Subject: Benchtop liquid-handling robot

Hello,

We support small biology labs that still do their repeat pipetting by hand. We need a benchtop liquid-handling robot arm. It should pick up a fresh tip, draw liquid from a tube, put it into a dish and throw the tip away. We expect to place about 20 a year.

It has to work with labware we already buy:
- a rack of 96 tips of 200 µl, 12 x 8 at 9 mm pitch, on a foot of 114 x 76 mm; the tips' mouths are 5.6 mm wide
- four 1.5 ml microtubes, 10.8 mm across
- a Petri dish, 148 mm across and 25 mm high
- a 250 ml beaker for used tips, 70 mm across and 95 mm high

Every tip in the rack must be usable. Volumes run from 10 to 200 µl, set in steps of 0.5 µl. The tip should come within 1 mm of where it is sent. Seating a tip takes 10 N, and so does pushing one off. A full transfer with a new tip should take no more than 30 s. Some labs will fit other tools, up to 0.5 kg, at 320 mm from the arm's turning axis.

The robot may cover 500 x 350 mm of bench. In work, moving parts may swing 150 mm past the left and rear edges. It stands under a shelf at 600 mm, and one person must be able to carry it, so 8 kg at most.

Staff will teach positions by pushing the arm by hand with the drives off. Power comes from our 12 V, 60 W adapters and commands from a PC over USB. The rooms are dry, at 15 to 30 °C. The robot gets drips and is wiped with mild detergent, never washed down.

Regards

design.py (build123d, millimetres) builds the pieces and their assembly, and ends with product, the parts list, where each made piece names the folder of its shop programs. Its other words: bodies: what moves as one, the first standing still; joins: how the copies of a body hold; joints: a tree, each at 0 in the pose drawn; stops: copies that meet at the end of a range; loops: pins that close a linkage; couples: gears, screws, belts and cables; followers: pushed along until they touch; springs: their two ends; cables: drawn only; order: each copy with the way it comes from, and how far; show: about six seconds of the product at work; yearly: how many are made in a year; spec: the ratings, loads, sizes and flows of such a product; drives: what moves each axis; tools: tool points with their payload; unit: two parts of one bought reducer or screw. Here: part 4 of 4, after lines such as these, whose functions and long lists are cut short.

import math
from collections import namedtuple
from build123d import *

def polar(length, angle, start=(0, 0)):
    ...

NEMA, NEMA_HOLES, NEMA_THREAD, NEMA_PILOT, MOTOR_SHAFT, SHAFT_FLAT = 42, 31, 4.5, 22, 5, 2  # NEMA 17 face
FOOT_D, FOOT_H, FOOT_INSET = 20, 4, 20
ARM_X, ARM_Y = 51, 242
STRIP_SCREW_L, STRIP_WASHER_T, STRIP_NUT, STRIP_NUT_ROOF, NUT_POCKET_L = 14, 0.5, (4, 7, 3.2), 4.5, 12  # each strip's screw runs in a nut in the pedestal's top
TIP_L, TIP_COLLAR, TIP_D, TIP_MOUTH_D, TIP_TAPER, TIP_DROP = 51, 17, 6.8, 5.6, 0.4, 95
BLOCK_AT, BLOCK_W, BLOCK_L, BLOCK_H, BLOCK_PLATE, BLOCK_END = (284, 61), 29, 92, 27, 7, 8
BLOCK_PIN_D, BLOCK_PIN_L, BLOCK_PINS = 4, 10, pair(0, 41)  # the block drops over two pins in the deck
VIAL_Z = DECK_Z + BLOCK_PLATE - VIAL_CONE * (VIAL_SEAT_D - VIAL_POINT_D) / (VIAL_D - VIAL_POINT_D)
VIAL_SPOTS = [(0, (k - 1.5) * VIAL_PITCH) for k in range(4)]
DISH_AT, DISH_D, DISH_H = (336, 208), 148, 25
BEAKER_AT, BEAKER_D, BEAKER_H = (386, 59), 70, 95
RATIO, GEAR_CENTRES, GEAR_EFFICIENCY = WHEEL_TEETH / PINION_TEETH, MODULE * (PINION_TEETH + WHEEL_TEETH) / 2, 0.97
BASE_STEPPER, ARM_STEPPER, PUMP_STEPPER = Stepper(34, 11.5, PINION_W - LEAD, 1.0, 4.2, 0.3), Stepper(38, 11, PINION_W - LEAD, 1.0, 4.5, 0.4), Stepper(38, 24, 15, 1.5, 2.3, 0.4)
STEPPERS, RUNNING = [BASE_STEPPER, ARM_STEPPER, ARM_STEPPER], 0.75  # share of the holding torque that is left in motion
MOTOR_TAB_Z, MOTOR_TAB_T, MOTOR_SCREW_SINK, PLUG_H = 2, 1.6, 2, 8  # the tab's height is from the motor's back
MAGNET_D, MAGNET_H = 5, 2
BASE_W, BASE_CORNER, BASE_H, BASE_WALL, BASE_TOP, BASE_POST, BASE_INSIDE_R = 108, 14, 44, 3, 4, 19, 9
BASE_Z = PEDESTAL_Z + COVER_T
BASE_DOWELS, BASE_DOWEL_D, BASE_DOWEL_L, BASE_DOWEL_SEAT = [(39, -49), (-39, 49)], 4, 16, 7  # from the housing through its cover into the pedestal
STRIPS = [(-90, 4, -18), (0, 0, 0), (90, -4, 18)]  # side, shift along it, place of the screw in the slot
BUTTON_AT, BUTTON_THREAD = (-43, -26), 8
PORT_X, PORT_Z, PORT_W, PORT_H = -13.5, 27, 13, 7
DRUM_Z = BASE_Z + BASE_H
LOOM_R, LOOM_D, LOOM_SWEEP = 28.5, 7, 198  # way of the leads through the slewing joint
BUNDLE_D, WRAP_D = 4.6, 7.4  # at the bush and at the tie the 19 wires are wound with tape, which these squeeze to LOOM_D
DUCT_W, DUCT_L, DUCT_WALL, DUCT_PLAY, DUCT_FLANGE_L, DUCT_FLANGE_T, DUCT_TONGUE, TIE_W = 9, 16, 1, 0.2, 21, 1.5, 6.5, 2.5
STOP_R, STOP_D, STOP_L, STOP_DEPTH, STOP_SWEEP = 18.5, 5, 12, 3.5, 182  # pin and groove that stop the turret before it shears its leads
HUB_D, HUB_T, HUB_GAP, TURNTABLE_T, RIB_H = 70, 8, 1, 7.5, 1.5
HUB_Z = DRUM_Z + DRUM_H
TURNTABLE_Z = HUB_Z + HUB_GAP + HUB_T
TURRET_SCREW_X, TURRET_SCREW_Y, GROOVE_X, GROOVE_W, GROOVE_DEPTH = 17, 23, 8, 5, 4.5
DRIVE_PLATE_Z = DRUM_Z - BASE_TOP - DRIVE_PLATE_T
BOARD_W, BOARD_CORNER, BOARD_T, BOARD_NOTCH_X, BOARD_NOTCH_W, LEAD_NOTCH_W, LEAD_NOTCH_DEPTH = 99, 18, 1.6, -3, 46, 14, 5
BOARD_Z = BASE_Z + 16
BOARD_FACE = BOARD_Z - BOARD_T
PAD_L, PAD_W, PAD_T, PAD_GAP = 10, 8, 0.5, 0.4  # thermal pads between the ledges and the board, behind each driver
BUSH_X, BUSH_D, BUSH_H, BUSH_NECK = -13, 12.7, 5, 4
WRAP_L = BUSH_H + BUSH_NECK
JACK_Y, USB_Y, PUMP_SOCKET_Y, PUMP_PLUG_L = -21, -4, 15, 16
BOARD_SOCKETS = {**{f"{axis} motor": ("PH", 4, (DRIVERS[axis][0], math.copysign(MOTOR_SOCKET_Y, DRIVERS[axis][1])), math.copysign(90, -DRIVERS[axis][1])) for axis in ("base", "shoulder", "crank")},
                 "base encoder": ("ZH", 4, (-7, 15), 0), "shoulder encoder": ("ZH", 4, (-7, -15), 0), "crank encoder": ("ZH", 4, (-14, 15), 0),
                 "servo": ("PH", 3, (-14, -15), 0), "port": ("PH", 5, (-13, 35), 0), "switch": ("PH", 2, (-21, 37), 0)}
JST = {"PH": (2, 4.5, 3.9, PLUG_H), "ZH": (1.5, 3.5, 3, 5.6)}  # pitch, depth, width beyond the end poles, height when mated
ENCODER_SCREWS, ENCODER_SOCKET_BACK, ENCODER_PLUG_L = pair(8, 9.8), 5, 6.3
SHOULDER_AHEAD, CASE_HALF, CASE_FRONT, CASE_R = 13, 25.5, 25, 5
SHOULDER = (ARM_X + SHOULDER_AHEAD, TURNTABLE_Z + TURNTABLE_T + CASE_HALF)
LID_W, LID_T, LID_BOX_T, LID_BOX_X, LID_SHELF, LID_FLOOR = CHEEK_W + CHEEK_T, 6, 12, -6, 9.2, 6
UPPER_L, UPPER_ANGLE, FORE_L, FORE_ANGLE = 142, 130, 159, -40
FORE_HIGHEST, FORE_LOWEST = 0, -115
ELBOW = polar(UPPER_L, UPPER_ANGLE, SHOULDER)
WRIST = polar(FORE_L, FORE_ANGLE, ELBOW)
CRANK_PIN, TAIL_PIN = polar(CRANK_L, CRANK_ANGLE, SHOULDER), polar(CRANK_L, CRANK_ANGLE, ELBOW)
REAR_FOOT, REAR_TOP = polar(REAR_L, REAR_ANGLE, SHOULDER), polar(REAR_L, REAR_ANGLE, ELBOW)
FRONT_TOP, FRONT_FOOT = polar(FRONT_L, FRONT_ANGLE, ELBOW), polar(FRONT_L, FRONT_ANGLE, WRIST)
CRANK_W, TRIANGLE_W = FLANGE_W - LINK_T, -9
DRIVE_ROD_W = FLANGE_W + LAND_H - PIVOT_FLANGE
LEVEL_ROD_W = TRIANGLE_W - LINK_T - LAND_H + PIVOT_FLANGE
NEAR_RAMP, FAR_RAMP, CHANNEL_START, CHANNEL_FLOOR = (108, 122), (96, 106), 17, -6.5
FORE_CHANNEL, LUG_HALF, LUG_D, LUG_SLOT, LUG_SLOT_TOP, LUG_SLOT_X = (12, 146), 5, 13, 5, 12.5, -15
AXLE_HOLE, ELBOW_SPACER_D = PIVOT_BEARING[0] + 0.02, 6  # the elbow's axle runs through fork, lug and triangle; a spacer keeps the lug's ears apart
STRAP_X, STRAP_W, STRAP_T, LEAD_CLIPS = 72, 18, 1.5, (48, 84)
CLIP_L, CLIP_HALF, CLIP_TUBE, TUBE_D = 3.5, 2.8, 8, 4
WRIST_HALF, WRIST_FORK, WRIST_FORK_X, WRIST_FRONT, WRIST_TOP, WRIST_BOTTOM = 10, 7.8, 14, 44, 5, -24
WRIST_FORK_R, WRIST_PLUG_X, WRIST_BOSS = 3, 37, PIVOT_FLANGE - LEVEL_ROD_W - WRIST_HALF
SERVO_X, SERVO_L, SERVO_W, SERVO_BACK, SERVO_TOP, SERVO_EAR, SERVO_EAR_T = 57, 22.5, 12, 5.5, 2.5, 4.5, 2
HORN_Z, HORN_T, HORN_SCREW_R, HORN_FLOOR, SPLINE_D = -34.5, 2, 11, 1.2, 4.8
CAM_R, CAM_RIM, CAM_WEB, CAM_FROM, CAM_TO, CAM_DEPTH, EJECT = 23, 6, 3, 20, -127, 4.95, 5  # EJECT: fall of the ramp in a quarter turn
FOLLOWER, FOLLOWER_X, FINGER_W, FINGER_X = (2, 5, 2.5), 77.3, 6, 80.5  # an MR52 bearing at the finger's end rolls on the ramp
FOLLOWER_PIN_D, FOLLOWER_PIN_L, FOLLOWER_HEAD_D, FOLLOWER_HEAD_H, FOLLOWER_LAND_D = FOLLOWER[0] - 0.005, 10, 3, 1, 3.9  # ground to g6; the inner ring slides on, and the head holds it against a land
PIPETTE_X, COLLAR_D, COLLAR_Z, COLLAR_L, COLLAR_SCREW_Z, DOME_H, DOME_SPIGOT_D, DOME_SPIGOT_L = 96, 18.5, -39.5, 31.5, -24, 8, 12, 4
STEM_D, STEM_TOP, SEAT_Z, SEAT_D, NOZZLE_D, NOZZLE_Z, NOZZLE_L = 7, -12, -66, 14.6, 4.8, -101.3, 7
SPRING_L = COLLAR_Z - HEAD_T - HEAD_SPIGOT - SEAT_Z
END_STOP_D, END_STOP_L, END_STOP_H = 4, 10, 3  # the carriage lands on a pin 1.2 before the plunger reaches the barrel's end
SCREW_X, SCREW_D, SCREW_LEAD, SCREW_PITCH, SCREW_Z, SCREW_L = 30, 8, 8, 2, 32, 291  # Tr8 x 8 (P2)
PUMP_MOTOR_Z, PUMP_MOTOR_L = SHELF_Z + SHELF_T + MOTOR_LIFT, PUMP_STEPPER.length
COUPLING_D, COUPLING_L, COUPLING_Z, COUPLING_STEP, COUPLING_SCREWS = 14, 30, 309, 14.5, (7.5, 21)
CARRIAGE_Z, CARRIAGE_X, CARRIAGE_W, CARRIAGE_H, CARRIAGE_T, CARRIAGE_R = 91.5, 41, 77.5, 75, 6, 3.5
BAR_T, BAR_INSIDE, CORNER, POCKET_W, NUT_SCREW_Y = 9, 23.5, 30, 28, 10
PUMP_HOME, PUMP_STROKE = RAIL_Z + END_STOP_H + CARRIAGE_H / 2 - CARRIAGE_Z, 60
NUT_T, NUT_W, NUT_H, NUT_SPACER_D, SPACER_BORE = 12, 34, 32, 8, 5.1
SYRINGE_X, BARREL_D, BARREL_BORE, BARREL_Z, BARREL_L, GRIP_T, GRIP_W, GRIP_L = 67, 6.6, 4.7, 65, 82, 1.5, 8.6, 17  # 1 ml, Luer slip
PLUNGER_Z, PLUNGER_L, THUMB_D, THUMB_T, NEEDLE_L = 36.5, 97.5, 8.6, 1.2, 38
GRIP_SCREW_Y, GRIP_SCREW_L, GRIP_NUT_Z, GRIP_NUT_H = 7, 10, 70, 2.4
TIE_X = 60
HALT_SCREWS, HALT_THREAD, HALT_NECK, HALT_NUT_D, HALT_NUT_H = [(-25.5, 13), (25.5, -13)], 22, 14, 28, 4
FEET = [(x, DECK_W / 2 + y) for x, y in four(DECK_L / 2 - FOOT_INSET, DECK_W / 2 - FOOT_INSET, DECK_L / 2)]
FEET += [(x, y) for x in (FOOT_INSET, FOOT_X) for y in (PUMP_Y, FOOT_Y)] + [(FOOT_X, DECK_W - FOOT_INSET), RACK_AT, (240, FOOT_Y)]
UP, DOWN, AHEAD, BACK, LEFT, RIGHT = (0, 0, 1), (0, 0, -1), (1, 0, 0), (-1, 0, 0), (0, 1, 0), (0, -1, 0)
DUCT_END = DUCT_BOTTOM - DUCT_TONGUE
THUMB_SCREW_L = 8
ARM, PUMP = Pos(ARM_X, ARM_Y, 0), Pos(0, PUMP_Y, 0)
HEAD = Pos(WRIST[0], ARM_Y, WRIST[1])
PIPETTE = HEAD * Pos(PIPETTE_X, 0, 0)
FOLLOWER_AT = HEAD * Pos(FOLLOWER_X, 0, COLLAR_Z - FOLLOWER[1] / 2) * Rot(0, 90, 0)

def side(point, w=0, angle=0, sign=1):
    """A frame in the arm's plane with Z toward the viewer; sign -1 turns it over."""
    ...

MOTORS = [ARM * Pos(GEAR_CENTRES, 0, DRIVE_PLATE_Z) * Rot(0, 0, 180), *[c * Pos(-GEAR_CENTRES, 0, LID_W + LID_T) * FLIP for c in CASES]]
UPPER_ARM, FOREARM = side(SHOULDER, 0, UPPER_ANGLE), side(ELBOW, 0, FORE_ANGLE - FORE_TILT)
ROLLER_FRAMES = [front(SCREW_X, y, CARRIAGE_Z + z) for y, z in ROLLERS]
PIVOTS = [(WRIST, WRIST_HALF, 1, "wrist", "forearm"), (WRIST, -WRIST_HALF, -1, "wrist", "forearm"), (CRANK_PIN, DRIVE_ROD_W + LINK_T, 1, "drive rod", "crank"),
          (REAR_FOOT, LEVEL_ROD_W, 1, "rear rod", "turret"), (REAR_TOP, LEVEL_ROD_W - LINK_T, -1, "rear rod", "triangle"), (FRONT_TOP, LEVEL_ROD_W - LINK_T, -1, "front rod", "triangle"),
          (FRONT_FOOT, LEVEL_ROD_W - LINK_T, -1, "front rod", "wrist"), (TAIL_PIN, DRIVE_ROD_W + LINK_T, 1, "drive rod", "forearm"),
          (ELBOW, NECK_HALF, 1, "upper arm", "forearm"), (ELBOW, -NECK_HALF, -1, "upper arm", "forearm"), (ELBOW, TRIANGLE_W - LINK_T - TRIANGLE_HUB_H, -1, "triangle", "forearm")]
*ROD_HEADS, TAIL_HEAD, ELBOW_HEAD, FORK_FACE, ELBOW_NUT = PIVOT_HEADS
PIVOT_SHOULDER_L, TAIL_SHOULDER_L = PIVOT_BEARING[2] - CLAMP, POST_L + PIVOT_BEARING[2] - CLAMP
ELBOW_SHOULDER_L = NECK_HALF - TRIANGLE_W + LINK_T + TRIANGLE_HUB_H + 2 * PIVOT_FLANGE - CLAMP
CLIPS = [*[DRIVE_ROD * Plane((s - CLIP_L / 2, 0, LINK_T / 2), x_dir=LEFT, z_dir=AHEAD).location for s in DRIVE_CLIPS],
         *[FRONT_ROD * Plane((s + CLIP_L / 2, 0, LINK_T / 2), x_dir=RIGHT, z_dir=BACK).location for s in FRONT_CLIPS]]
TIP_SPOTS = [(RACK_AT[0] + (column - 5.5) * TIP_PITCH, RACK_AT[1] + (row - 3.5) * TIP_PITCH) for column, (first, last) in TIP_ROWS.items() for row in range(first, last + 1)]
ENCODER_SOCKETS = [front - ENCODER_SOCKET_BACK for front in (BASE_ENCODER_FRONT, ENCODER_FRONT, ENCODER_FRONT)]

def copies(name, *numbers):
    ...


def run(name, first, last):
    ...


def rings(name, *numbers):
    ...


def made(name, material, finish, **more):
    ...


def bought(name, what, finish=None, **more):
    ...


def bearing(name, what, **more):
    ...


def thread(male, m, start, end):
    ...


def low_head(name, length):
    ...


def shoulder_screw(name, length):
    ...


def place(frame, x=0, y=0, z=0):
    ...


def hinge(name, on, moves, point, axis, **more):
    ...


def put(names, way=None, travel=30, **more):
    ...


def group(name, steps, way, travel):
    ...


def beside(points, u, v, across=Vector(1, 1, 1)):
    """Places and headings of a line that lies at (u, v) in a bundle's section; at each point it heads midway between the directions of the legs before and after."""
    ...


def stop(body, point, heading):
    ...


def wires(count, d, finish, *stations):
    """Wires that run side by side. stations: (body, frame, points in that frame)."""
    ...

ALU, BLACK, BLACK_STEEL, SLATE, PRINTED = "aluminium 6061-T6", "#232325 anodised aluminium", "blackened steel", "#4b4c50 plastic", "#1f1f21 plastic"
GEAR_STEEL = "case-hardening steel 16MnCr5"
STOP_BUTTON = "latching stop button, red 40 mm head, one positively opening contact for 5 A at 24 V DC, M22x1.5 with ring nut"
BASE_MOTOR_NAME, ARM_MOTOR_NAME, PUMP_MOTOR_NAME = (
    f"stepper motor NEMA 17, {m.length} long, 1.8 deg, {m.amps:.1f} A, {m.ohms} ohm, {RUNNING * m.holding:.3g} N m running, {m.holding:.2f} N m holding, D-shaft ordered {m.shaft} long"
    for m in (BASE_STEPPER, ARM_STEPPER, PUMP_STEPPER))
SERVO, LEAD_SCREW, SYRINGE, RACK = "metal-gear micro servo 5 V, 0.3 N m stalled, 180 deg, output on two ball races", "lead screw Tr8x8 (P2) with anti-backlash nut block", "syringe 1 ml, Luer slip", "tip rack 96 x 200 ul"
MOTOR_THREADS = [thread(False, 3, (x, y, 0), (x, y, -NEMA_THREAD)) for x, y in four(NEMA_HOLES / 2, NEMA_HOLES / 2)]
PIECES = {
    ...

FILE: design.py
    **made("Tube clip", "PETG", PRINTED), **made("Loom duct", "PETG", PRINTED), **made("Pinion", GEAR_STEEL, "steel"), **made("Gear wheel", GEAR_STEEL, "steel"),  # the gears run in grease
    **made("Return spring", "stainless steel 304", "stainless steel"),
    **made("Main board", "FR4", "green plastic"), **made("Encoder board", "FR4", "green plastic"), **made("Base encoder board", "FR4", "green plastic"),

    **bought("Base motor", BASE_MOTOR_NAME, "#2a2a2c paint", material="electrical steel M400-50A", grams=210, threads=MOTOR_THREADS),
    **bought("Base motor shaft", BASE_MOTOR_NAME, "steel", material="stainless steel 303"), **bought("Base motor tab", BASE_MOTOR_NAME, "#1d7a52 plastic", material="FR4", grams=0.4),
    **bought("Arm motor", ARM_MOTOR_NAME, "#2a2a2c paint", material="electrical steel M400-50A", grams=260, threads=MOTOR_THREADS),
    **bought("Arm motor shaft", ARM_MOTOR_NAME, "steel", material="stainless steel 303"), **bought("Motor tab", ARM_MOTOR_NAME, "#1d7a52 plastic", material="FR4", grams=0.4),
    **bought("Pump motor", PUMP_MOTOR_NAME, "#2f2e2d paint", material="electrical steel M400-50A", grams=260, threads=MOTOR_THREADS),
    **bought("Pump motor shaft", PUMP_MOTOR_NAME, "steel", material="stainless steel 303"), **bought("Pump motor socket", PUMP_MOTOR_NAME, "white plastic", material="PA6"),
    **bought("Servo", SERVO, "#1b1b1d plastic", material="ABS", grams=12),
    **bought("Servo output", SERVO, "brass", material="brass C360", threads=[thread(False, 2, (0, 0, 0), (0, 0, 5))]),
    **bought("Servo horn", "double servo horn, 21-tooth spline, tapped M2", "aluminium", material=ALU, threads=[thread(False, 2, (s * HORN_SCREW_R, 0, 0), (s * HORN_SCREW_R, 0, HORN_T)) for s in (-1, 1)]),
    **bought("Lead screw", LEAD_SCREW, "stainless steel", material="stainless steel 304", grams=92),
    **bought("Nut block", LEAD_SCREW, "black plastic", material="acetal (POM)", grams=14,
             threads=[thread(False, 5, (s * NUT_SCREW_Y, 0, NUT_T / 2), (s * NUT_SCREW_Y, 0, -NUT_T / 2)) for s in (-1, 1)]),
    **bearing("Slewing bearing", "BEARING 6803"), **bearing("Cheek bearing", "BEARING 6800"), **bearing("Lid bearing", "BEARING 688"), **bearing("Screw bearing", "BEARING 688"),
    **bearing("Arm bearing", "BEARING 684"), **bearing("Pivot bearing", "flanged ball bearing MF84ZZ 4x8x3", material="bearing steel 100Cr6"),
    **bearing("Triangle bearing", "ball bearing MR84ZZ 4x8x3", material="bearing steel 100Cr6"), **bearing("Wheel bearing", "ball bearing MR105ZZ 5x10x4", material="bearing steel 100Cr6"),
    **bearing("Follower bearing", "ball bearing MR52ZZ 2x5x2.5", material="bearing steel 100Cr6"),
    **bought("Magnet", f"neodymium encoder magnet {MAGNET_D} x {MAGNET_H}, diametrically magnetised", "steel", material="mild steel S235", grams=0.3),
    **bought("Thermal pad", f"thermal gap pad {PAD_L} x {PAD_W} x {PAD_T}, 6 W/mK, tacky", "#8d939b rubber", material="silicone"),
    **bought("Power button", "latching push switch 24 V 0.5 A, M8x1", "#c8764a plastic", material="PC", grams=3, threads=[thread(True, BUTTON_THREAD, (0, 0, 0), (0, 0, -8))]),
    **bought("Port socket", "panel socket 4-pole, 2 mm pitch", "#e6dccb plastic", material="PA6", grams=0.6),
    **bought("Stop button", STOP_BUTTON, "#c4202c plastic", material="PC", grams=40, threads=[thread(True, HALT_THREAD, (0, 0, 0), (0, 0, -HALT_NECK))]),
    **bought("Stop nut", STOP_BUTTON, "black plastic", material="PA6", grams=2, threads=[thread(False, HALT_THREAD, (0, 0, 0), (0, 0, HALT_NUT_H))]),
    **bought("Stop insert", "INSERT M4x6"), **bought("Stop washer", "ISO7089 M4"), **bought("Stop screw", "ISO7380 M4x16", BLACK_STEEL),
    **bought("Board connector", "JST PH 4-pole header with plug, 2 A", "white plastic", material="PA6", grams=0.5),
    **bought("Sensor connector", "JST ZH 4-pole header with plug, 1 A", "#e6dccb plastic", material="PA6", grams=0.3),
    **{k: v for name in ("servo", "port", "switch") for k, v in bought(f"{name.title()} connector", f"JST PH {BOARD_SOCKETS[name][1]}-pole header with plug, 2 A", "white plastic", material="PA6", grams=0.5).items()},
    **bought("Motor connector", "JST PH 6-pole header with plug, 2 A", "white plastic", material="PA6", grams=0.4),
    **bought("Encoder connector", "JST SH 4-pole side header with plug", "#d9d6cf plastic", material="PA6", grams=0.3),
    **bought("Wrist connector", "3-pole servo header with plug", "white plastic", material="PA6", grams=0.4),
    **bought("Pump socket", "JST XH 4-pole side header, 3 A", "white plastic", material="PA6", grams=0.6),
    **bought("Pump plug", "JST XH 4-pole plug, 3 A, with a shrink boot", "white plastic", material="PA6", grams=0.5),
    **bought("Syringe barrel", SYRINGE, "clear", material="PP", grams=1.6), **bought("Syringe plunger", SYRINGE, "white plastic", material="PP", grams=1.1),
    **bought("Needle", "blunt needle 18 G, Luer slip", "#e3b4c6 plastic", material="PP", grams=0.4),
    **bought("Pipette shaft", "spare shaft of a 200 ul hand pipette, shortened", "#b9b9b9 plastic", material="PP", grams=5),
    **bought("Tip", "pipette tip 200 ul", "clear", material="PP", grams=0.3), **bought("Used tip", "pipette tip 200 ul", "clear", material="PP", grams=0.3, prop=True),
    **bought("Strap", "hook-and-loop strap 18 wide", "#26282c fabric", material="fabric", grams=1.5, flexible=True),
    **bought("Cable bush", f"split nylon strain-relief bush for a {BUSH_D} mm hole, grips {LOOM_D} mm", "black plastic", material="PA6"),
    **bought("Loom wrap", f"self-fusing silicone tape {WRAP_L} wide, wound tight round the wires to {WRAP_D} across", "black rubber", material="silicone"),
    **bought("Lead clip", "self-adhesive cable clip 10 x 10", "black plastic", material="PA6"),
    **{k: v for name in ("Cable tie", "Loom tie") for k, v in bought(name, f"cable tie {TIE_W} x 100", "black plastic", material="PA6", grams=0.2, flexible=True).items()},
    **bought("Rack box", RACK, "#1f8c94 plastic", material="PP", grams=31, prop=True), **bought("Rack tray", RACK, "#cfd0d0 plastic", material="PP", grams=16, prop=True),
    **bought("Rack grid", RACK, "#e6dc6e plastic", material="PP", grams=9, prop=True),
    **bought("Microtube", "microtube 1.5 ml", "#dfe3ea plastic", material="PP", grams=1, prop=True),
    **bought("Petri dish", "Petri dish 150 x 25", "clear", material="glass", grams=120, prop=True), **bought("Beaker", "beaker 250 ml, low form", "clear", material="glass", grams=100, prop=True),

    **bought("Foot", f"FOOT {FOOT_D}x{FOOT_H}"), **bought("Dish pin", "ISO2338 6x20"), **bought("Beaker pin", "ISO2338 6x32"),
    **bought("Stop pin", f"ISO2338 {STOP_D}x{STOP_L}"), **bought("Turret dowel", "ISO2338 3x16"), **bought("Lid dowel", "ISO2338 3x10"), **bought("Plate dowel", "ISO2338 3x12"), **bought("Anchor insert", "INSERT M4x6"),
    **bought("Block pin", f"ISO2338 {BLOCK_PIN_D}x{BLOCK_PIN_L}"), **bought("End stop", f"ISO2338 {END_STOP_D}x{END_STOP_L}"),
    **bought("Base dowel", f"ISO2338 {BASE_DOWEL_D}x{BASE_DOWEL_L}"), **bought("Strip washer", "DIN137 M4", BLACK_STEEL), **bought("Strip nut", "ISO4032 M4"),
    **bought("Follower pin", f"plain headed hinge pin {FOLLOWER[0]} g6 x {FOLLOWER_PIN_L}, ground", "stainless steel", material="stainless steel 303"),
    **bought("Elbow nut", "ISO4032 M3", BLACK_STEEL), **bought("Elbow spacer", f"spacer 4.1 x {ELBOW_SPACER_D} x {LUG_SLOT}", "steel", material="mild steel S235"),
    **bought("Hub washer", "ISO7089 M10"), **bought("Pillar washer", "ISO7089 M5"), **bought("Pump washer", "ISO7089 M5"), **bought("Deck washer", "ISO7089 M4"),
    **bought("Wheel nut", "ISO4035 M5"), **bought("Grip nut", "ISO4032 M3"), **bought("Hub nut", "ISO4035 M8x1", "stainless steel"),  # A2, since it surrounds the encoder's magnet
    **bought("Elbow shim", "shim ring 4 x 5.6 x 0.5", "steel", material="mild steel S235"), **bought("Screw shim", "shim ring 8 x 11 x 1", "steel", material="mild steel S235"),
    **bought("Wheel shim", "shim ring 5 x 7 x 1", "steel", material="mild steel S235"), **bought("Motor spacer", "spacer 3.2 x 7 x 3", "aluminium", material=ALU),
    **bought("Thumb screw", "knurled thumb screw DIN 653 M4x8", "stainless steel", material="stainless steel 303", threads=[thread(True, 4, (0, 0, 0), (0, 0, -THUMB_SCREW_L))]),
    **{k: v for name, what in {
        "Pedestal screw": "ISO4762 M4x16", "Strip screw": f"ISO4762 M4x{STRIP_SCREW_L}", "Bottom screw": "ISO10642 M3x8", "Board screw": "ISO7045 M3x8", "Drum screw": "ISO4762 M3x12",
        "Turret screw": "ISO4762 M3x20", "Base motor screw": "ISO10642 M3x6", "Motor screw": "ISO7380 M3x8", "Encoder screw": "ISO7045 M2x4", "Lid screw": "ISO4762 M3x12",
        "Cover screw": "ISO10642 M2x6", "Crank screw": "ISO10642 M2.5x6", "Arm screw": "ISO4762 M2.5x25", "Servo screw": "TAPPING 2.2x6.5", "Disc screw": "ISO7045 M2x5", "Horn screw": "ISO7045 M2x5",
        "Collar screw": "ISO7380 M3x16", "Shaft screw": "ISO4026 M5x6", "Pump screw": "ISO7380 M5x35", "Deck screw": "ISO7380 M4x20", "Set screw": "ISO4026 M4x4", "Pump motor screw": "ISO4762 M3x10",
        "Lock screw": "ISO4026 M3x3", "Grip screw": f"ISO4026 M3x{GRIP_SCREW_L}",
    }.items() for k, v in bought(name, what, BLACK_STEEL).items()},
    **bought("Plunger screw", "ISO4017 M4x16", "stainless steel"), **bought("Clamp screw", "ISO4762 M5x12", "stainless steel"),
    **low_head("Rail screw", 20), **low_head("Pillar screw", 55), **low_head("Shield screw", 10), **low_head("Anchor screw", 30),
    **low_head("Carriage screw", 20), **low_head("Wheel screw", 25), **low_head("Nut screw", 20),
    **shoulder_screw("Pivot screw", PIVOT_SHOULDER_L), **shoulder_screw("Tail screw", TAIL_SHOULDER_L), **shoulder_screw("Elbow screw", ELBOW_SHOULDER_L),
}

BODIES = {
    "frame": ["Deck-1"],
    "base rotor": ["Base motor shaft-1", "Pinion-1"], "crank rotor": ["Arm motor shaft-1", "Pinion-2"], "shoulder rotor": ["Arm motor shaft-2", "Pinion-3"],
    "turret": ["Slewing hub-1", "Slewing spacer-1", "Stop pin-1", "Hub washer-1", "Hub nut-1", "Gear wheel-1", "Magnet-1", "Turntable-1", "Loom duct-1", "Loom tie-1", "Loom wrap-2", "Near cheek-1", "Far cheek-1", *run("Turret screw", 1, 4), *run("Motor screw", 1, 8),
               *run("Lid screw", 1, 8), *run("Lid dowel", 1, 4), *run("Cover screw", 1, 8), *run("Encoder screw", 3, 6),
               *[c for name in ("Slewing bearing inner", "Turret dowel", "Gear lid", "Encoder board", "Encoder cover", "Cheek bearing outer", "Lid bearing outer", "Arm motor", "Motor tab") for c in copies(name, 1, 2)],
               *[c for name in ("Motor connector", "Encoder connector") for c in copies(name, 2, 3)]],
    "crank": ["Crank-1", "Output shaft-1", "Gear wheel-2", "Magnet-2", "Cheek bearing inner-1", "Lid bearing inner-1", "Arm bearing inner-1", *run("Crank screw", 1, 4)],
    "upper arm": ["Upper arm-1", "Output shaft-2", "Gear wheel-3", "Magnet-3", "Cheek bearing inner-2", "Lid bearing inner-2", "Arm bearing outer-1", *run("Arm screw", 1, 4), *copies("Lead clip", 1, 2)],
    "forearm": ["Forearm-1", "Strap-1", "Tail post-1", "Tail screw-1", "Elbow screw-1", "Elbow spacer-1", "Elbow nut-1", "Triangle bearing inner-1", *copies("Elbow shim", 1, 2)],
    "triangle": ["Elbow triangle-1", "Triangle bearing outer-1"], "drive rod": ["Arm rod-1", *copies("Tube clip", 1, 2)], "rear rod": ["Arm rod-2"], "front rod": ["Front rod-1", *copies("Tube clip", 3, 4)],
    "wrist": ["Wrist bracket-1", "Wrist connector-1", "Thumb screw-1", "Servo holder-1", "Servo-1", *copies("Servo screw", 1, 2), "Collar adapter-1", "Collar screw-1", "Pipette collar-1",
              "Shaft screw-1", "Pipette cap-1", "Pipette shaft-1", "Return spring-1"],
    "disc": ["Ejector disc-1", "Servo output-1", "Servo horn-1", "Horn screw-1", *copies("Disc screw", 1, 2)],
    "sleeve": ["Ejector head-1", "Ejector sleeve-1", "Follower pin-1", "Follower bearing inner-1"], "follower": ["Follower bearing outer-1"], "tip": ["Tip-1"],
    "carriage": [*copies("Carriage plate", 1, 2), *copies("Riser bar", 1, 2), *run("Carriage screw", 1, 4), *run("Wheel bearing inner", 1, 8), *run("Wheel shim", 1, 4), *run("Wheel screw", 1, 4),
                 *run("Wheel nut", 1, 4), "Nut block-1", "Syringe clamp-1", "Syringe barrel-1", "Needle-1",
                 *[c for name in ("Roller spacer", "Eccentric spacer", "Nut spacer", "Nut screw", "Clamp screw", "Grip nut", "Grip screw") for c in copies(name, 1, 2)]],
    "pump screw": ["Lead screw-1", "Coupling-1", "Pump motor shaft-1", *run("Set screw", 1, 4), *[c for name in ("Lock collar", "Lock screw", "Screw shim", "Screw bearing inner") for c in copies(name, 1, 2)]],
    **{f"wheel {k}": [f"V-wheel-{k}", *copies("Wheel bearing outer", 2 * k - 1, 2 * k)] for k in range(1, 5)},
}
for k, (*_, outside, inside) in enumerate(PIVOTS, 1):
    BODIES[outside].append(f"Pivot bearing outer-{k}")
    BODIES[inside] += [f"Pivot bearing inner-{k}"] + [f"Pivot screw-{k}"] * (k <= len(ROD_HEADS))

BOARD_CONNECTORS = [*run("Board connector", 1, 3), *run("Sensor connector", 1, 3), "Servo connector-1", "Port connector-1", "Switch connector-1", "Pump socket-1"]
ENCODER_BOARDS = ["Base encoder board-1", *copies("Encoder board", 1, 2)]
MOTOR_PARTS = [["Base motor-1", "Base motor shaft-1", "Base motor tab-1"], *[[f"Arm motor-{k}", f"Arm motor shaft-{k}", f"Motor tab-{k}"] for k in (1, 2)]]

JOINS = [
    *[[c, "Deck-1", "glue"] for c in run("Foot", 1, len(FEET)) + run("Dish pin", 1, 3) + run("Beaker pin", 1, 3) + copies("Block pin", 1, 2)],
    *[[a, b, "glue"] for a in copies("Pedestal end", 1, 2) for b in copies("Pedestal side", 1, 2)],
    *[[c, "Deck-1", "rests"] for c in ("Rack box-1", "Tube block-1", "Petri dish-1", "Beaker-1")], ["Used tip-1", "Beaker-1", "rests"],
    *[[c, "Rack grid-1", "rests"] for c in run("Tip", 2, len(TIP_SPOTS) + 1)], *[[c, "Tube block-1", "rests"] for c in copies("Microtube", 1, 2)],
    *[[c, "Base housing-1", "glue"] for c in run("Thermal pad", 1, 4)], ["Port socket-1", "Base housing-1", "glue"],
    *[[c, "Main board-1", "solder"] for c in BOARD_CONNECTORS], ["Pump plug-1", "Pump socket-1", "snap"], ["Cable bush-1", "Main board-1", "snap"],
    ["Cable bush-1", "Loom wrap-1", "clamp"], ["Loom tie-1", "Loom wrap-2", "tie"],
    *[[c, "Base housing-1", "press"] for c in copies("Base dowel", 1, 2)], *[[c, "Pedestal top-1", "glue"] for c in run("Strip nut", 1, 3)],  # a drop keeps each nut up until its screw is in
    *[[c, "Drum-1", "press"] for c in copies("Slewing bearing outer", 1, 2) + copies("Plate dowel", 1, 2)], *[[c, "Slewing hub-1", "press"] for c in copies("Slewing bearing inner", 1, 2)],
    *[[c, "Lead screw-1", "press"] for c in copies("Screw bearing inner", 1, 2)], *[[c, "Turntable-1", "press"] for c in copies("Turret dowel", 1, 2)],
    ["Stop pin-1", "Slewing hub-1", "press"], ["Loom tie-1", "Loom duct-1", "tie"], *[[c, "Upper arm-1", "glue"] for c in copies("Lead clip", 1, 2)],
    *[j for k, shaft in enumerate(("Slewing hub-1", "Output shaft-1", "Output shaft-2"), 1) for j in (
        [f"Pinion-{k}", MOTOR_PARTS[k - 1][1], "glue"], [f"Magnet-{k}", shaft, "glue"], [f"Encoder connector-{k}", ENCODER_BOARDS[k - 1], "solder"],
        [f"Motor connector-{k}", MOTOR_PARTS[k - 1][2], "solder"])],
    *[j for k, case in enumerate(("Near cheek-1", "Far cheek-1"), 1) for j in (
        [f"Cheek bearing outer-{k}", case, "press"], [f"Lid bearing outer-{k}", f"Gear lid-{k}", "press"], [f"Cheek bearing inner-{k}", f"Output shaft-{k}", "press"],
        [f"Lid bearing inner-{k}", f"Output shaft-{k}", "press"], [f"Gear wheel-{k + 1}", f"Output shaft-{k}", "glue"],  # retaining compound takes up the flat's play
        [f"Lid dowel-{2 * k - 1}", case, "press"], [f"Lid dowel-{2 * k}", case, "press"])],
    ["Arm bearing outer-1", "Upper arm-1", "press"], ["Triangle bearing outer-1", "Elbow triangle-1", "press"],
    ["Arm bearing inner-1", "Output shaft-1", "glue"],  # a film of low-strength retaining compound keeps the ring from creeping, and lets the drive come off
    *[[f"Pivot bearing outer-{k}", BODIES[pivot[3]][0], "press"] for k, pivot in enumerate(PIVOTS, 1)],
    *[[f"Tube clip-{k}", "Arm rod-1" if k < 3 else "Front rod-1", "snap"] for k in range(1, 5)], ["Strap-1", "Forearm-1", "tie"],
    ["Servo horn-1", "Servo output-1", "press"],  # a spline, held on by the horn's screw
    ["Wrist connector-1", "Wrist bracket-1", "glue"], ["Pipette cap-1", "Pipette collar-1", "glue"], ["Ejector head-1", "Ejector sleeve-1", "glue"],
    ["Collar adapter-1", "Servo holder-1", "glue"], ["Pipette collar-1", "Collar adapter-1", "glue"], ["Follower pin-1", "Ejector head-1", "glue"],
    *[[f"{name}-{k}", f"End plate-{k}", "press"] for name in ("Screw bearing outer", "End stop") for k in (1, 2)], *[[f"Wheel bearing outer-{k}", f"V-wheel-{(k + 1) // 2}", "press"] for k in range(1, 9)],
    ["Anchor insert-1", "Plunger anchor-1", "press"],  # knurled and melted in
    *[[c, "Stop box-1", "press"] for c in copies("Stop insert", 1, 2)],
    ["Needle-1", "Syringe barrel-1", "press"],  # a Luer taper, pushed on by hand
    ["Cable tie-1", "Motor spacer-3", "tie"],
]

PIN = lambda point, w=0: place(side(point, w))

JOINTS = [
    hinge("base", "frame", "turret", [ARM_X, ARM_Y, HUB_Z], UP, range=[-90, 90]),  # in work the controller lets it go no further than 20, where the head reaches some 65 past the rear edge
    hinge("shoulder", "turret", "upper arm", PIN(SHOULDER), LEFT, range=[0, UPPER_ANGLE]),
    # Shoulder and crank don't reach all of their ranges together: the controller keeps the elbow between 10 and 151 degrees, clear of the drive rod's
    # dead centres, and the tool off drum, pump and deck
    # Moved by hand, the links meet 11 degrees short of the folded dead centre and 22 short of the open one, so the parallelogram cannot cross
    hinge("crank", "turret", "crank", PIN(SHOULDER), LEFT, range=[FORE_ANGLE - FORE_HIGHEST, FORE_ANGLE - FORE_LOWEST], after={"shoulder": 85}),
    # These six pivots follow the parallelograms; none of them turns all the way round
    hinge("elbow", "upper arm", "forearm", PIN(ELBOW), LEFT),
    hinge("wrist", "forearm", "wrist", PIN(WRIST), LEFT),
    hinge("triangle", "forearm", "triangle", PIN(ELBOW, TRIANGLE_W), LEFT),
    hinge("drive rod", "crank", "drive rod", PIN(CRANK_PIN, DRIVE_ROD_W), LEFT),
    hinge("rear rod", "turret", "rear rod", PIN(REAR_FOOT, LEVEL_ROD_W), LEFT),
    hinge("front rod", "triangle", "front rod", PIN(FRONT_TOP, LEVEL_ROD_W), LEFT),
    hinge("ejector", "wrist", "disc", place(HEAD, SERVO_X, 0, HORN_Z), UP, range=[-90, 90]),
    {"name": "sleeve", "type": "slide", "on": "wrist", "moves": "sleeve", "at": place(PIPETTE, z=COLLAR_Z), "axis": DOWN, "range": [0, EJECT]},
    hinge("follower", "sleeve", "follower", place(FOLLOWER_AT), AHEAD),
    {"name": "tip", "type": "slide", "on": "wrist", "moves": "tip", "at": place(PIPETTE, z=NOZZLE_Z), "axis": DOWN, "range": [0, TIP_DROP], "comes_out": True, "holds_by": ["Tip-1", "Pipette shaft-1"]},
    # After each start, but only once the PC commands it, the carriage homes on the lower end stop at a third of the motor's current, and the driver reports the stall; the controller limits the way up
    {"name": "pump", "type": "slide", "on": "frame", "moves": "carriage", "at": place(PUMP, SCREW_X, 0, CARRIAGE_Z), "axis": UP, "range": [PUMP_HOME, PUMP_HOME + PUMP_STROKE]},
    hinge("pump screw", "frame", "pump screw", place(PUMP, SCREW_X, 0, COUPLING_Z), UP),
    hinge("base rotor", "frame", "base rotor", place(MOTORS[0]), UP),
    hinge("crank rotor", "turret", "crank rotor", place(MOTORS[1]), LEFT),
    hinge("shoulder rotor", "turret", "shoulder rotor", place(MOTORS[2]), LEFT),
    *[hinge(f"wheel {k}", "carriage", f"wheel {k}", place(frame), AHEAD) for k, frame in enumerate(ROLLER_FRAMES, 1)],
]


def drive_steps(k, case, inward, outward):
    """One gear case, from its cheek to its cover; k is 1 for the near and 2 for the far one. Once it is shut, the mesh is set, and the motor's screws are tightened through cheek and wheel."""
    m = k + 1
    return [put(case), put(rings("Cheek bearing", k), outward), put(copies("Lid dowel", 2 * k - 1, 2 * k), outward), put(f"Output shaft-{k}", inward),
            put(f"Gear wheel-{m}", outward), put(f"Magnet-{m}", outward),
            *group(f"lid {k}", [put(f"Gear lid-{k}"), put(rings("Lid bearing", k), inward),
                                *group(f"encoder {m}", [put(f"Encoder board-{k}"), put(f"Encoder connector-{m}", inward)], outward, 20), put(copies("Encoder screw", 2 * m - 1, 2 * m), outward),
                                put(f"Encoder cover-{k}", outward), put(run("Cover screw", 4 * k - 3, 4 * k), outward),
                                *group(f"motor {m}", motor_steps(m, inward), outward, 30), put(run("Motor screw", 4 * k - 3, 4 * k), inward)], outward, 30),
            put(run("Lid screw", 4 * k - 3, 4 * k), inward)]


def motor_steps(m, face):
    return [put(MOTOR_PARTS[m - 1]), put(f"Motor connector-{m}", face), put(f"Pinion-{m}", face)]


def wheel_steps(k):
    return [put(f"V-wheel-{k}"), put(rings("Wheel bearing", 2 * k - 1), BACK), put(f"Wheel shim-{k}", AHEAD), put(rings("Wheel bearing", 2 * k), AHEAD)]


def clip_steps(rod_copy, clips, bearings, way):
    return [put(rod_copy), put(rings("Pivot bearing", *bearings), way), put(copies("Tube clip", *clips), tuple(-v for v in way), 10)]


NEAR, FAR, ACROSS = RIGHT, LEFT, polar(1, UPPER_ANGLE - 90)
TURRET_STEPS = [
    put("Upper arm-1"), put(copies("Lead clip", 1, 2), (-ACROSS[0], 0, -ACROSS[1])), put(rings("Arm bearing", 1), NEAR),
    *group("forearm", [put("Forearm-1"), put("Elbow spacer-1", (-ACROSS[0], 0, -ACROSS[1]), 15)], (ACROSS[0], 0, ACROSS[1]), 30), put("Strap-1", in_place="wound"),
    put(rings("Pivot bearing", 9), NEAR), put(rings("Pivot bearing", 10), FAR), put("Elbow screw-1", NEAR), put("Elbow shim-1", FAR),
    *group("triangle", [put("Elbow triangle-1"), put(rings("Pivot bearing", 11), FAR), put("Elbow shim-2", NEAR), put(rings("Triangle bearing", 1), NEAR)], FAR, 20), put("Elbow nut-1", FAR),
    put("Wrist bracket-1", AHEAD), put("Wrist connector-1", UP), put(rings("Pivot bearing", 1), NEAR), put("Pivot screw-1", NEAR), put(rings("Pivot bearing", 2), FAR), put("Pivot screw-2", FAR),
    *group("front rod", clip_steps("Front rod-1", (3, 4), (6, 7), FAR), FAR, 20), put(copies("Pivot screw", 6, 7), FAR),
    *group("shoulder drive", [*drive_steps(2, "Far cheek-1", NEAR, FAR),
                              *group("rear rod", [put("Arm rod-2"), put(rings("Pivot bearing", 4), NEAR), put(rings("Pivot bearing", 5), FAR)], NEAR, 20), put("Pivot screw-4", NEAR)], FAR, 30),
    put(run("Arm screw", 1, 4), NEAR, 40), put("Pivot screw-5", FAR), put("Tail post-1", NEAR),
    *group("crank drive", [*drive_steps(1, "Near cheek-1", FAR, NEAR),
                           *group("crank", [put("Crank-1"), *group("drive rod", clip_steps("Arm rod-1", (1, 2), (3, 8), NEAR), NEAR, 20), put("Pivot screw-3", NEAR)], FAR, 20),
                           put(run("Crank screw", 1, 4), FAR)], NEAR, 30),
    put("Tail screw-1", NEAR), *group("turntable", [put("Turntable-1"), put(copies("Turret dowel", 1, 2), UP)], DOWN, 30),
    *group("hub", [put("Slewing hub-1"), put("Stop pin-1", UP), put("Loom duct-1", UP, 45)], DOWN, 30), put(run("Turret screw", 1, 4), DOWN),
]
ARM_STEPS = [
    put("Base housing-1"), put(copies("Base dowel", 1, 2), DOWN), put("Power button-1", UP), put("Port socket-1", NEAR),
    *group("drum", [put("Drum-1"), put(copies("Plate dowel", 1, 2), DOWN), put(rings("Slewing bearing", 1), DOWN), put("Slewing spacer-1", UP), put(rings("Slewing bearing", 2), UP)], UP, 30), put(copies("Drum screw", 5, 6), DOWN, 60),
    *group("turret", TURRET_STEPS, UP, 45), put("Loom wrap-2", in_place="wound"), put("Loom tie-1", in_place="tied"),
    put("Hub washer-1", DOWN, 60), put("Gear wheel-1", DOWN, 60), put("Hub nut-1", DOWN, 60), put("Magnet-1", DOWN, 60),
    *group("base drive", [put("Drive plate-1"), *group("motor 1", motor_steps(1, UP), DOWN, 30), put(run("Base motor screw", 1, 4), UP),
                          *group("encoder 1", [put("Base encoder board-1"), put("Encoder connector-1", UP)], DOWN, 8), put(copies("Encoder screw", 1, 2), DOWN)], DOWN, 60),
    put(run("Drum screw", 1, 4), DOWN, 60), put(run("Thermal pad", 1, 4), DOWN),
    *group("main board", [put("Main board-1"), put(BOARD_CONNECTORS, DOWN)], DOWN, 30), put(run("Board screw", 1, 4), DOWN),
    *group("bush", [put("Loom wrap-1"), put("Cable bush-1", DOWN)], DOWN, 30),
    put("Bottom cover-1", DOWN), put(run("Bottom screw", 1, 4), DOWN),
]
HEAD_STEPS = [
    put("Servo holder-1"), put("Collar adapter-1", AHEAD), put("Pipette collar-1", AHEAD), put("Collar screw-1", BACK, 70), put(["Servo-1", "Servo output-1"], UP), put(copies("Servo screw", 1, 2), UP),
    put("Servo horn-1", DOWN), put("Horn screw-1", DOWN), put("Ejector disc-1", DOWN), put(copies("Disc screw", 1, 2), DOWN),
    *group("pipette", [put("Pipette shaft-1"), put("Return spring-1", UP, 70), put("Ejector head-1", UP, 50), put("Ejector sleeve-1", DOWN, 70),
                       *group("follower", [put("Follower pin-1"), put(rings("Follower bearing", 1), AHEAD)], BACK, 15)], DOWN, 50),
    put("Shaft screw-1", AHEAD), put("Pipette cap-1", UP),
]
CARRIAGE_STEPS = [
    put("Carriage plate-1"), put(copies("Roller spacer", 1, 2) + copies("Eccentric spacer", 1, 2) + copies("Nut spacer", 1, 2), BACK),
    *[step for k in range(1, 5) for step in group(f"wheel {k}", wheel_steps(k), BACK, 20)], put(run("Wheel screw", 1, 4), AHEAD), put(run("Wheel nut", 1, 4), BACK),
    put(["Lead screw-1", "Nut block-1"], BACK), put(copies("Nut screw", 1, 2), AHEAD), put(copies("Riser bar", 1, 2), AHEAD), put("Carriage plate-2", AHEAD),
    put(copies("Carriage screw", 1, 2), AHEAD), put(copies("Carriage screw", 3, 4), BACK),
    *group("syringe clamp", [put("Syringe clamp-1"), put(copies("Grip nut", 1, 2), BACK)], AHEAD, 30), put(copies("Clamp screw", 1, 2), AHEAD),
]
PUMP_STEPS = [
    put("Rail-1"), *group("carriage", CARRIAGE_STEPS, UP, 270),
    *[step for k, way in ((1, DOWN), (2, UP)) for step in (
        put(f"Lock collar-{k}", way, 50), put(f"Screw shim-{k}", way, 50),
        *group(f"end {k}", [put(f"End plate-{k}"), put(rings("Screw bearing", k), (0, 0, -way[2])), put(f"End stop-{k}", (0, 0, -way[2]))], way, 50),
        put(run("Rail screw", 4 * k - 3, 4 * k), way), put(f"Lock screw-{k}", AHEAD))],
    put("Shield-1", UP, 280), put(copies("Shield screw", 1, 2), AHEAD), *group("anchor", [put("Plunger anchor-1"), put("Anchor insert-1", DOWN), put("Plunger screw-1", DOWN)], AHEAD, 20),
    put(copies("Anchor screw", 1, 2), AHEAD, 40),
    put("Coupling-1", UP), put(copies("Motor pillar", 1, 2), UP),
    *group("pump motor", [put("Motor shelf-1"), put(run("Motor spacer", 1, 4), UP), put(["Pump motor-1", "Pump motor shaft-1", "Pump motor socket-1"], UP),
                          put(run("Pump motor screw", 1, 4), DOWN)], UP, 30),
    put(copies("Pillar washer", 1, 2), UP, 50), put(copies("Pillar screw", 1, 2), UP, 70), put(copies("Set screw", 1, 3), NEAR), put(copies("Set screw", 2, 4), FAR),
]
ORDER = [
    put("Deck-1"), put(run("Foot", 1, len(FEET)), DOWN), put(run("Dish pin", 1, 3) + run("Beaker pin", 1, 3) + copies("Block pin", 1, 2), UP),
    *group("pedestal", [put("Pedestal side-1"), put(copies("Pedestal end", 1, 2), FAR), put("Pedestal side-2", FAR),
                        *group("pedestal top", [put("Pedestal top-1"), put(run("Strip nut", 1, 3), DOWN)], UP, 30), put(run("Pedestal screw", 1, 4), UP)], UP, 30),
    put(run("Deck washer", 1, 4), DOWN), put(run("Deck screw", 1, 4), DOWN),
    *group("stop box", [put("Stop box-1"), put(copies("Stop insert", 1, 2), DOWN), put("Stop button-1", UP, 40), put("Stop nut-1", DOWN, 40)], UP, 30),
    put(copies("Stop washer", 1, 2), DOWN), put(copies("Stop screw", 1, 2), DOWN),
    put("Pump foot-1", UP), *group("pump", PUMP_STEPS, UP, 30), put(copies("Pump washer", 1, 2), DOWN), put(copies("Pump screw", 1, 2), DOWN, 40),
    put(["Syringe barrel-1", "Syringe plunger-1"], AHEAD), put(copies("Grip screw", 1, 2), UP), put("Needle-1", UP), put("Cable tie-1", in_place="tied"),
    *group("arm", ARM_STEPS, UP, 30), *[put(f"Hold-down strip-{k}", (*polar(1, turn), 0), 15) for k, (turn, *_) in enumerate(STRIPS, 1)], put(run("Strip washer", 1, 3), UP), put(run("Strip screw", 1, 3), UP),
    put("Pump plug-1", BACK), *group("head", HEAD_STEPS, AHEAD, 30), put("Thumb screw-1", DOWN), put("Tip-1", DOWN),
    put(["Rack box-1", "Rack tray-1", "Rack grid-1"], UP), put(run("Tip", 2, len(TIP_SPOTS) + 1), UP, 45), put(["Tube block-1", "Petri dish-1", "Beaker-1"], UP, 40), put(copies("Microtube", 1, 2), UP),
    put("Used tip-1", UP, 100),
]


def reach(x, y, z):
    """The three arm axes that bring the end of the tip to this place."""
    out, up = math.hypot(x - ARM_X, y - ARM_Y) - SHOULDER_AHEAD - PIPETTE_X, z + TIP_L - NOZZLE_Z - SHOULDER[1]
    span = math.hypot(out, up)
    upper = math.degrees(math.atan2(up, out) + math.acos((UPPER_L ** 2 + span ** 2 - FORE_L ** 2) / (2 * UPPER_L * span)))
    elbow = polar(UPPER_L, upper)
    return {"base": round(math.degrees(math.atan2(y - ARM_Y, x - ARM_X)), 2), "shoulder": round(UPPER_ANGLE - upper, 2),
            "crank": round(FORE_ANGLE - math.degrees(math.atan2(up - elbow[1], out - elbow[0])), 2)}


VIAL_AT = (BLOCK_AT[0], BLOCK_AT[1] + VIAL_SPOTS[1][1])
DROP_AT = polar(24, math.degrees(math.atan2(ARM_Y - BEAKER_AT[1], ARM_X - BEAKER_AT[0])), BEAKER_AT)  # the side of the beaker that is in reach
SHOW = [{"move": move, "seconds": seconds} for move, seconds in (
    (reach(*VIAL_AT, 100), 1.4), *[(reach(*VIAL_AT, z), 0.2) for z in (56, 34, VIAL_Z + 3)], ({"pump": 11.5}, 0.5), *[(reach(*VIAL_AT, z), 0.2) for z in (34, 56, 100)],
    (reach(*DISH_AT, 70), 0.6), (reach(*DISH_AT, 18), 0.4), ({"pump": 0}, 0.5), (reach(*DISH_AT, 120), 0.4), (reach(*DROP_AT, 118), 0.6), ({"ejector": 90, "tip": EJECT}, 0.5),
    ({"ejector": 0, "tip": TIP_DROP}, 0.4))]

WORLD, WIRE_D, SIGNAL_D, SHEATH = Pos(), 1, 0.7, "black rubber"
GROOVE_Z, RUN_Z, BASE_PLUG_Z = TURNTABLE_Z + TURNTABLE_T - GROOVE_DEPTH / 2, BASE_Z + 3, DRIVE_PLATE_Z - BASE_STEPPER.length + MOTOR_TAB_Z + MOTOR_TAB_T + PLUG_H
BASE_SENSOR_END, SENSOR_END = (x + ENCODER_PLUG_L for x in ENCODER_SOCKETS[:2])
# The 19 wires of the turret, from the top of the duct down to the bush. Between the two wraps they hang in a free bow of 48, of which 39 are needed at the base's stops
LOOM_IN_TURRET = [(-LOOM_R, 0, TURNTABLE_Z + z) for z in (2, DUCT_END + WRAP_L, DUCT_END, DUCT_END - 1)] + [(-LOOM_R, 2, BOARD_Z + 13.5), (-28, 9, BOARD_Z + 11), (-23, 15, BOARD_Z + 10)]
LOOM_IN_BASE = [(-15, 15, BOARD_Z + 9.5), (-11, 8, BOARD_Z + 9), (BUSH_X, 1.5, BOARD_Z + 6.5)] + [(BUSH_X, 0, BOARD_FACE + z) for z in (BUSH_NECK + 1, BUSH_NECK, -BUSH_H, -BUSH_H - 1)]
# In the bundle's section the 11 power wires lie in a closed ring round the 8 of the encoders
POWER_SEATS = [polar((BUNDLE_D - WIRE_D) / 2 - 0.02, 360 * (k - 1) / 11) for k in range(11)]
SIGNAL_SEATS = [(0, 0)] + [polar(0.85, 360 * k / 7) for k in range(7)]


def from_board(socket, *on):
    """Down out of its plug, and on through points about the slewing axis."""
    series, _, (x, y), _ = BOARD_SOCKETS[socket]
    return ("frame", ARM, *[(x, -y, BOARD_FACE - JST[series][3] - down) for down in (0, 2)], *on)


def loom(socket, d, seats, by, *on):
    """From its plug past the points by, through the bush, the free bow and the duct, and on from the top of the turntable through the stations."""
    spine, bodies = [Vector(place(ARM, *p)) for p in LOOM_IN_TURRET + LOOM_IN_BASE], ["turret"] * len(LOOM_IN_TURRET) + ["frame"] * len(LOOM_IN_BASE)
    u, v = (sum(c) / len(seats) for c in zip(*seats))
    side = math.copysign(1, -BOARD_SOCKETS[socket][2][1])
    below = wires(len(seats), d, SHEATH, from_board(socket, *by, (BUSH_X + u, 8 * side, RUN_Z + 1), (BUSH_X + u, 2 * side, RUN_Z + 2)))
    above = wires(len(seats), d, SHEATH, ("turret", ARM, (u - LOOM_R + 7, 2 * v, TURNTABLE_Z + 9.5)), *on)
    bundled = [[stop(body, point, -heading) for body, (point, heading) in zip(bodies, beside(spine, u, -v, Vector(AHEAD)))][::-1] for u, v in seats]
    return [{**start, "through": start["through"] + middle + end["through"]} for start, middle, end in zip(below, bundled, above)]


def motor_lead(socket, s, seats):
    plug_x, plug_w = SHOULDER_AHEAD - GEAR_CENTRES + NEMA / 2 + 3, LID_W + LID_T + ARM_STEPPER.length - MOTOR_TAB_Z - MOTOR_TAB_T - PLUG_H
    return loom(socket, WIRE_D, seats, [(19, s * 31, RUN_Z), (-2, s * 31, RUN_Z), (-10, s * 21, RUN_Z)],
                ("turret", ARM, (-6, s * 6, GROOVE_Z + 2), (GROOVE_X - 1, s * 12, GROOVE_Z), (GROOVE_X, s * 22, GROOVE_Z), (GROOVE_X, s * 40, GROOVE_Z),
                 (12, s * 49, GROOVE_Z + 6), (17, s * 51, SHOULDER[1] - 9), (13, s * 55, SHOULDER[1] - 1), (plug_x, s * plug_w, SHOULDER[1])))


def encoder_lead(socket, s, seats):
    plug_x, plug_w = SHOULDER_AHEAD + SENSOR_END, LID_W + LID_SHELF - 1.5
    return loom(socket, SIGNAL_D, seats, [], ("turret", ARM, (0, s * 4, GROOVE_Z + 5.5), (24, s * 11, GROOVE_Z + 6), (41, s * 17, GROOVE_Z + 10), (46, s * 25, SHOULDER[1] - 9),
                                              (46, s * 34, SHOULDER[1] - 2), (plug_x + 5, s * plug_w, SHOULDER[1]), (plug_x, s * plug_w, SHOULDER[1])))


def pump_wire(colour, k):
    """k counts the poles from the middle of the plugs."""
    y, start, end = 2.5 * k, SCREW_X - NEMA / 2 - 7, ARM_X - BOARD_W / 2 + 6 - PUMP_PLUG_L
    return wires(1, 1.3, colour + " plastic", ("frame", PUMP, (start, 2 * k, PUMP_MOTOR_Z + PUMP_MOTOR_L - 4.5), (start - 3, 2 * k, PUMP_MOTOR_Z + PUMP_MOTOR_L - 5.5)),
                 ("frame", WORLD, (-11 - k, 94 + y, 354), (-16 - 2.5 * k, 115 + y, 316), (-22 - k, 137 + y, 277), (-26 + 1.5 * k, 160 + y, 237), (-35 + 2.5 * k, 184 + y, 201),
                  (-37 + k, 209 + y, 187), *[(x, ARM_Y - PUMP_SOCKET_Y + y, BOARD_FACE - 3) for x in (-26, end)]))


def through_clip(k, body, way):
    return (body, CLIPS[k], (CLIP_TUBE, 0, CLIP_L / 2 - 4 * way), (CLIP_TUBE, 0, CLIP_L / 2 + 4 * way))


# Electrics
# 12 V, 5 A, of which 4 A are drawn at most: mains adapter, stop button on the deck, jack at the back of the base, 5 A fuse, reverse-polarity diode, a MOSFET that the latching
#   power button switches (it cuts all drives), then four TMC2226 drivers (2 A rms) on the main board, set and watched over one serial line.
#  5 V, 2 A: step-down converter on the main board, for the ATmega32U4, three AS5600 encoders, the servo and the side port.
# USB: both data lines pass through a TVS array (U7) right behind the socket.
# Base, shoulder and crank motors, 1.0 A rms a phase at most, which their sense resistors set: drivers U3, U5, U6, four wires each from their board connectors; no brakes.
#   Each driver is given 1.4 times the current that its load asks, worked out from the encoders' angles and the payload, and 0.5 A at least. For pipetting that is 0.5 A:
#   0.6 N m at the base for 0.15, 0.8 N m at the shoulder for 0.4. Shoulder and crank get the full 1.0 A for the second in which a tip is seated.
# Pump motor, 1.5 A rms a phase at most, 0.75 A with the syringe and 0.5 A at rest: driver U4, four loose wires from the socket at the back of the base; its stall output homes the pump.
# Heat: a driver loses 0.4 W at 0.5 A and 1.1 W at 1.0 A, through its vias and a thermal pad into the housing (14 K/W). With all four axes at work the base takes 4.6 W
#   (motor 2.1, drivers 1.9, logic 0.6) at 0.46 W/K and the turret 4.5 W at 0.42 W/K: both rise 11 K at most. With 500 g at full reach, moving half of the time,
#   they take 5.5 and 12 W and rise 15 and 25 K. The vents are not counted. The controller reads its own temperature, and parks the arm at 60 C.
# Encoders: 5 V, ground, a common I2C clock and a data line each, which gives all 12 bits; the controller takes its zero from the edge between two counts.
# Servo, 1 A stalled: 5 V, ground and a PWM pin, through both links to the wrist connector.
# All leads are made and tested with their plugs on. The turret's go down through the duct and the board's hole, are wound with tape at both, and are gripped there by the tie and the bush.
#   With the bottom cover off, every plug lies open to view.
CABLES = [
    *wires(4, WIRE_D, SHEATH, from_board("base motor", (2.5, 21, RUN_Z), (2, 15, RUN_Z + 3), (2, 13, BASE_PLUG_Z), (2.5, 8, BASE_PLUG_Z + 5), (3.5, 1, BASE_PLUG_Z + 3), (3.5, 0, BASE_PLUG_Z))),
    *wires(4, SIGNAL_D, SHEATH, from_board("base encoder", (-3, -14, RUN_Z + 2), (2, -13, RUN_Z + 6), (3, -12, BOARD_Z + 6), (3, -9, BOARD_Z + 15), (-2, -3, DRIVE_PLATE_Z - 2.7),
                                           (-BASE_SENSOR_END, -1, DRIVE_PLATE_Z - 3), (-BASE_SENSOR_END - 2.5, 0, DRIVE_PLATE_Z - 0.8), (-BASE_SENSOR_END, 0, DRIVE_PLATE_Z + 1.4))),
    *wires(4, WIRE_D, SHEATH, from_board("port", (-11, -42, RUN_Z), (-10, -47.5, RUN_Z + 5), (-10, -47.5, BOARD_Z + 1), (-11, -41, BOARD_Z + 6), (PORT_X, -40, BASE_Z + PORT_Z - 1),
                                         (PORT_X, 9 - BASE_W / 2, BASE_Z + PORT_Z))),
    *wires(2, WIRE_D, "red rubber", from_board("switch", (-19, -43, RUN_Z), (-17, -47.5, RUN_Z + 5), (-17, -47.5, BOARD_Z + 1), (-23, -41, BOARD_Z + 4), (-25, -30, BOARD_Z + 4), (-37, -26, BOARD_Z + 4),
                                               (*BUTTON_AT, DRUM_Z - 21), (*BUTTON_AT, DRUM_Z - 18))),
    *motor_lead("crank motor", -1, POWER_SEATS[7:]), *motor_lead("shoulder motor", 1, POWER_SEATS[3:7]),
    *encoder_lead("crank encoder", -1, SIGNAL_SEATS[:1] + SIGNAL_SEATS[5:]), *encoder_lead("shoulder encoder", 1, SIGNAL_SEATS[1:5]),
    # The servo's lead has a loop between the cheeks for the shoulder's whole swing
    *loom("servo", WIRE_D, POWER_SEATS[:3], [], ("turret", ARM, *[(x, y, SHOULDER[1] + z) for x, y, z in ((-27, 4, -17), (-28, 2, -6), (-18, -2, -5), (-9, -3, -14))]),
          ("upper arm", UPPER_ARM, (-5, 17, 0), (3, 14, 0), (22, 13, 0), (36, 0, 0), *[(x, CHANNEL_FLOOR + 2.25, 0) for x in LEAD_CLIPS], (110, 0, 0), (130, 4, 0)),
          ("forearm", FOREARM, (2, -5, 0), (-3.5, -4, 0), (-5.5, 0, 0), (-5, 6, 0), (1, 11, 0), (12, 11.2, 0), (30, 15, 0), (110, 15, 0), (124, 13, 0), (134, 5, 4), (143, 7, 12)),
          ("wrist", HEAD, (8, -14, 3), (22, -13, 9), (29, -8, 16), (WRIST_PLUG_X - 1, -4, 15), (WRIST_PLUG_X, -4, WRIST_TOP + 4))),
    # Its spare length hangs beside the wrist in a hank, with two turns round its waist
    *wires(3, WIRE_D, SHEATH, ("wrist", HEAD, (WRIST_PLUG_X + 1, 0, WRIST_TOP + 4), (WRIST_PLUG_X + 2, -3, 15), (38, -12, 12), (35, -13, 1),
                           *[(x, -w, z) for w in (13.5, 16, 18.5) for x, z in ((34, -9), (44, -20), (54, -26), (60, -19), (50, -12), (35, -7), (24, 4), (14, 3), (18, -6))],
                           (27, -21, -7), *[(33 + a / 240 + 0.5 * up, w, -7 - a / 240 + 0.85 * up) for a in range(180, 901, 60) for w, up in [polar(5.5, a, (-16, 0))]],
                           (42, -20, -10), (48, -17, -8), (54, -13, -1), (48, -8, 4), (47, -1, 0), (SERVO_X - SERVO_BACK, 0, -3))),
    *[wire for k, colour in enumerate(("#c8283c", "#1b1b1d", "#2f55b5", "#2c6b4a")) for wire in pump_wire(colour, k - 1.5)],
    # Silicone tube from the needle to the pipette shaft
    *wires(1, TUBE_D, "#eeebe4 rubber", ("carriage", PUMP, (SYRINGE_X, 0, BARREL_Z + BARREL_L + 22), (SYRINGE_X, 0, BARREL_Z + BARREL_L + 44)),
          ("frame", PUMP, (56.5, 0, 265), (TIE_X, 0, 325), (TIE_X, 0, PUMP_MOTOR_Z), (60, 8, 364), (56, 26, 366), (50, 45, 345), (42, 57, 290), (28, 76, 246), (8, 102, 235)),
          ("turret", ARM, (-49, -25, 262), (-42, -18, 304)), through_clip(0, "drive rod", 1), through_clip(1, "drive rod", 1),
          ("triangle", ARM, (-123, -15, 420), (-113, -6, 437), (-92, 4, 443), (-63, 12, 435)), through_clip(2, "front rod", -1), through_clip(3, "front rod", -1),
          ("wrist", HEAD, (42, 12, 40), (72, 8, 44), (92, 3, 38), (98, 0, 21), (PIPETTE_X, 0, 4), (PIPETTE_X, 0, STEM_TOP + 7))),
]

product = {
    "name": "Pipetting robot",
    "yearly": 20,
    "pieces": PIECES,
    "bodies": BODIES,
    "joins": JOINS,
    "joints": JOINTS,
    "stops": [{"joint": "pump", "at": PUMP_HOME, "between": ["Carriage plate-1", "End stop-1"]}],
    "loops": [{"between": ["drive rod", "forearm"], "at": PIN(TAIL_PIN, DRIVE_ROD_W), "axis": LEFT}, {"between": ["rear rod", "triangle"], "at": PIN(REAR_TOP, LEVEL_ROD_W), "axis": LEFT},
              {"between": ["front rod", "wrist"], "at": PIN(FRONT_FOOT, LEVEL_ROD_W), "axis": LEFT}],
    "couples": [*[{"follows": f"{axis} rotor", "drive": axis, "ratio": -RATIO, "between": [f"Pinion-{k}", f"Gear wheel-{k}"]} for k, axis in enumerate(("base", "crank", "shoulder"), 1)],
                {"follows": "pump screw", "drive": "pump", "ratio": -360 / SCREW_LEAD, "between": ["Lead screw-1", "Nut block-1"], "unit": True},
                *[{"follows": f"wheel {k}", "drive": "pump", "between": [f"V-wheel-{k}", "Rail-1"], "friction": True} for k in range(1, 5)]],
    "followers": [{"joint": "sleeve", "between": ["Follower bearing outer-1", "Ejector disc-1"], "toward": -1}],
    "springs": [{"copy": "Return spring-1", "from": ["wrist", place(PIPETTE, z=SEAT_Z)], "to": ["sleeve", place(PIPETTE, z=SEAT_Z + SPRING_L)]}],
    # A stepper has no overload: its peak is its running torque. Through the parallelograms the shoulder carries 1.06 N m at most and the crank 1.0
    "drives": [*[{"joint": axis, "by": parts[:2], **dict.fromkeys(("rated", "peak"), round(RUNNING * motor.holding * RATIO * GEAR_EFFICIENCY, 2)), "speed": 40, "brake": False}
                 for axis, parts, motor in zip(("base", "crank", "shoulder"), MOTOR_PARTS, STEPPERS)],
               {"joint": "ejector", "by": ["Servo-1", "Servo output-1"], "rated": 0.2, "peak": 0.3, "speed": 60},
               {"joint": "pump", "by": ["Pump motor-1", "Pump motor shaft-1"], "rated": 100, "peak": 135, "speed": 20}],
    # The arm's rated point, on the axis of its stock tools; the controller limits its reach to 320, and the pipette stands 39 further out
    "tools": [{"on": "Servo holder-1", "at": place(HEAD, SERVO_X, 0, HORN_Z), "payload_kg": 0.5}],
    "cables": CABLES,
    "order": ORDER,
    "show": SHOW,
    "spec": {"grams": 6700, "volts": 12, "watts": 60,
             "loads": [{"on": "Pipette shaft-1", "newtons": 10, "way": UP, "at": place(PIPETTE, z=NOZZLE_Z - NOZZLE_L)}],  # seating a tip
             "work": [{"drive": "ejector", "by": "motor", "out": "sleeve", "travel": EJECT, "newtons": 10, "rated": 200}],
             "flows": [{"of": "air", "bar": 0.1, "in": place(PUMP, SYRINGE_X, 0, BARREL_Z + BARREL_L - 3), "out": place(PUMP, SYRINGE_X, 0, BARREL_Z + BARREL_L + NEEDLE_L), "bore": 0.6},
                       {"of": "air", "bar": 0.1, "in": place(PIPETTE, z=STEM_TOP + 5), "out": place(PIPETTE, z=NOZZLE_Z - TIP_L + 10), "bore": 0.6}]},
}
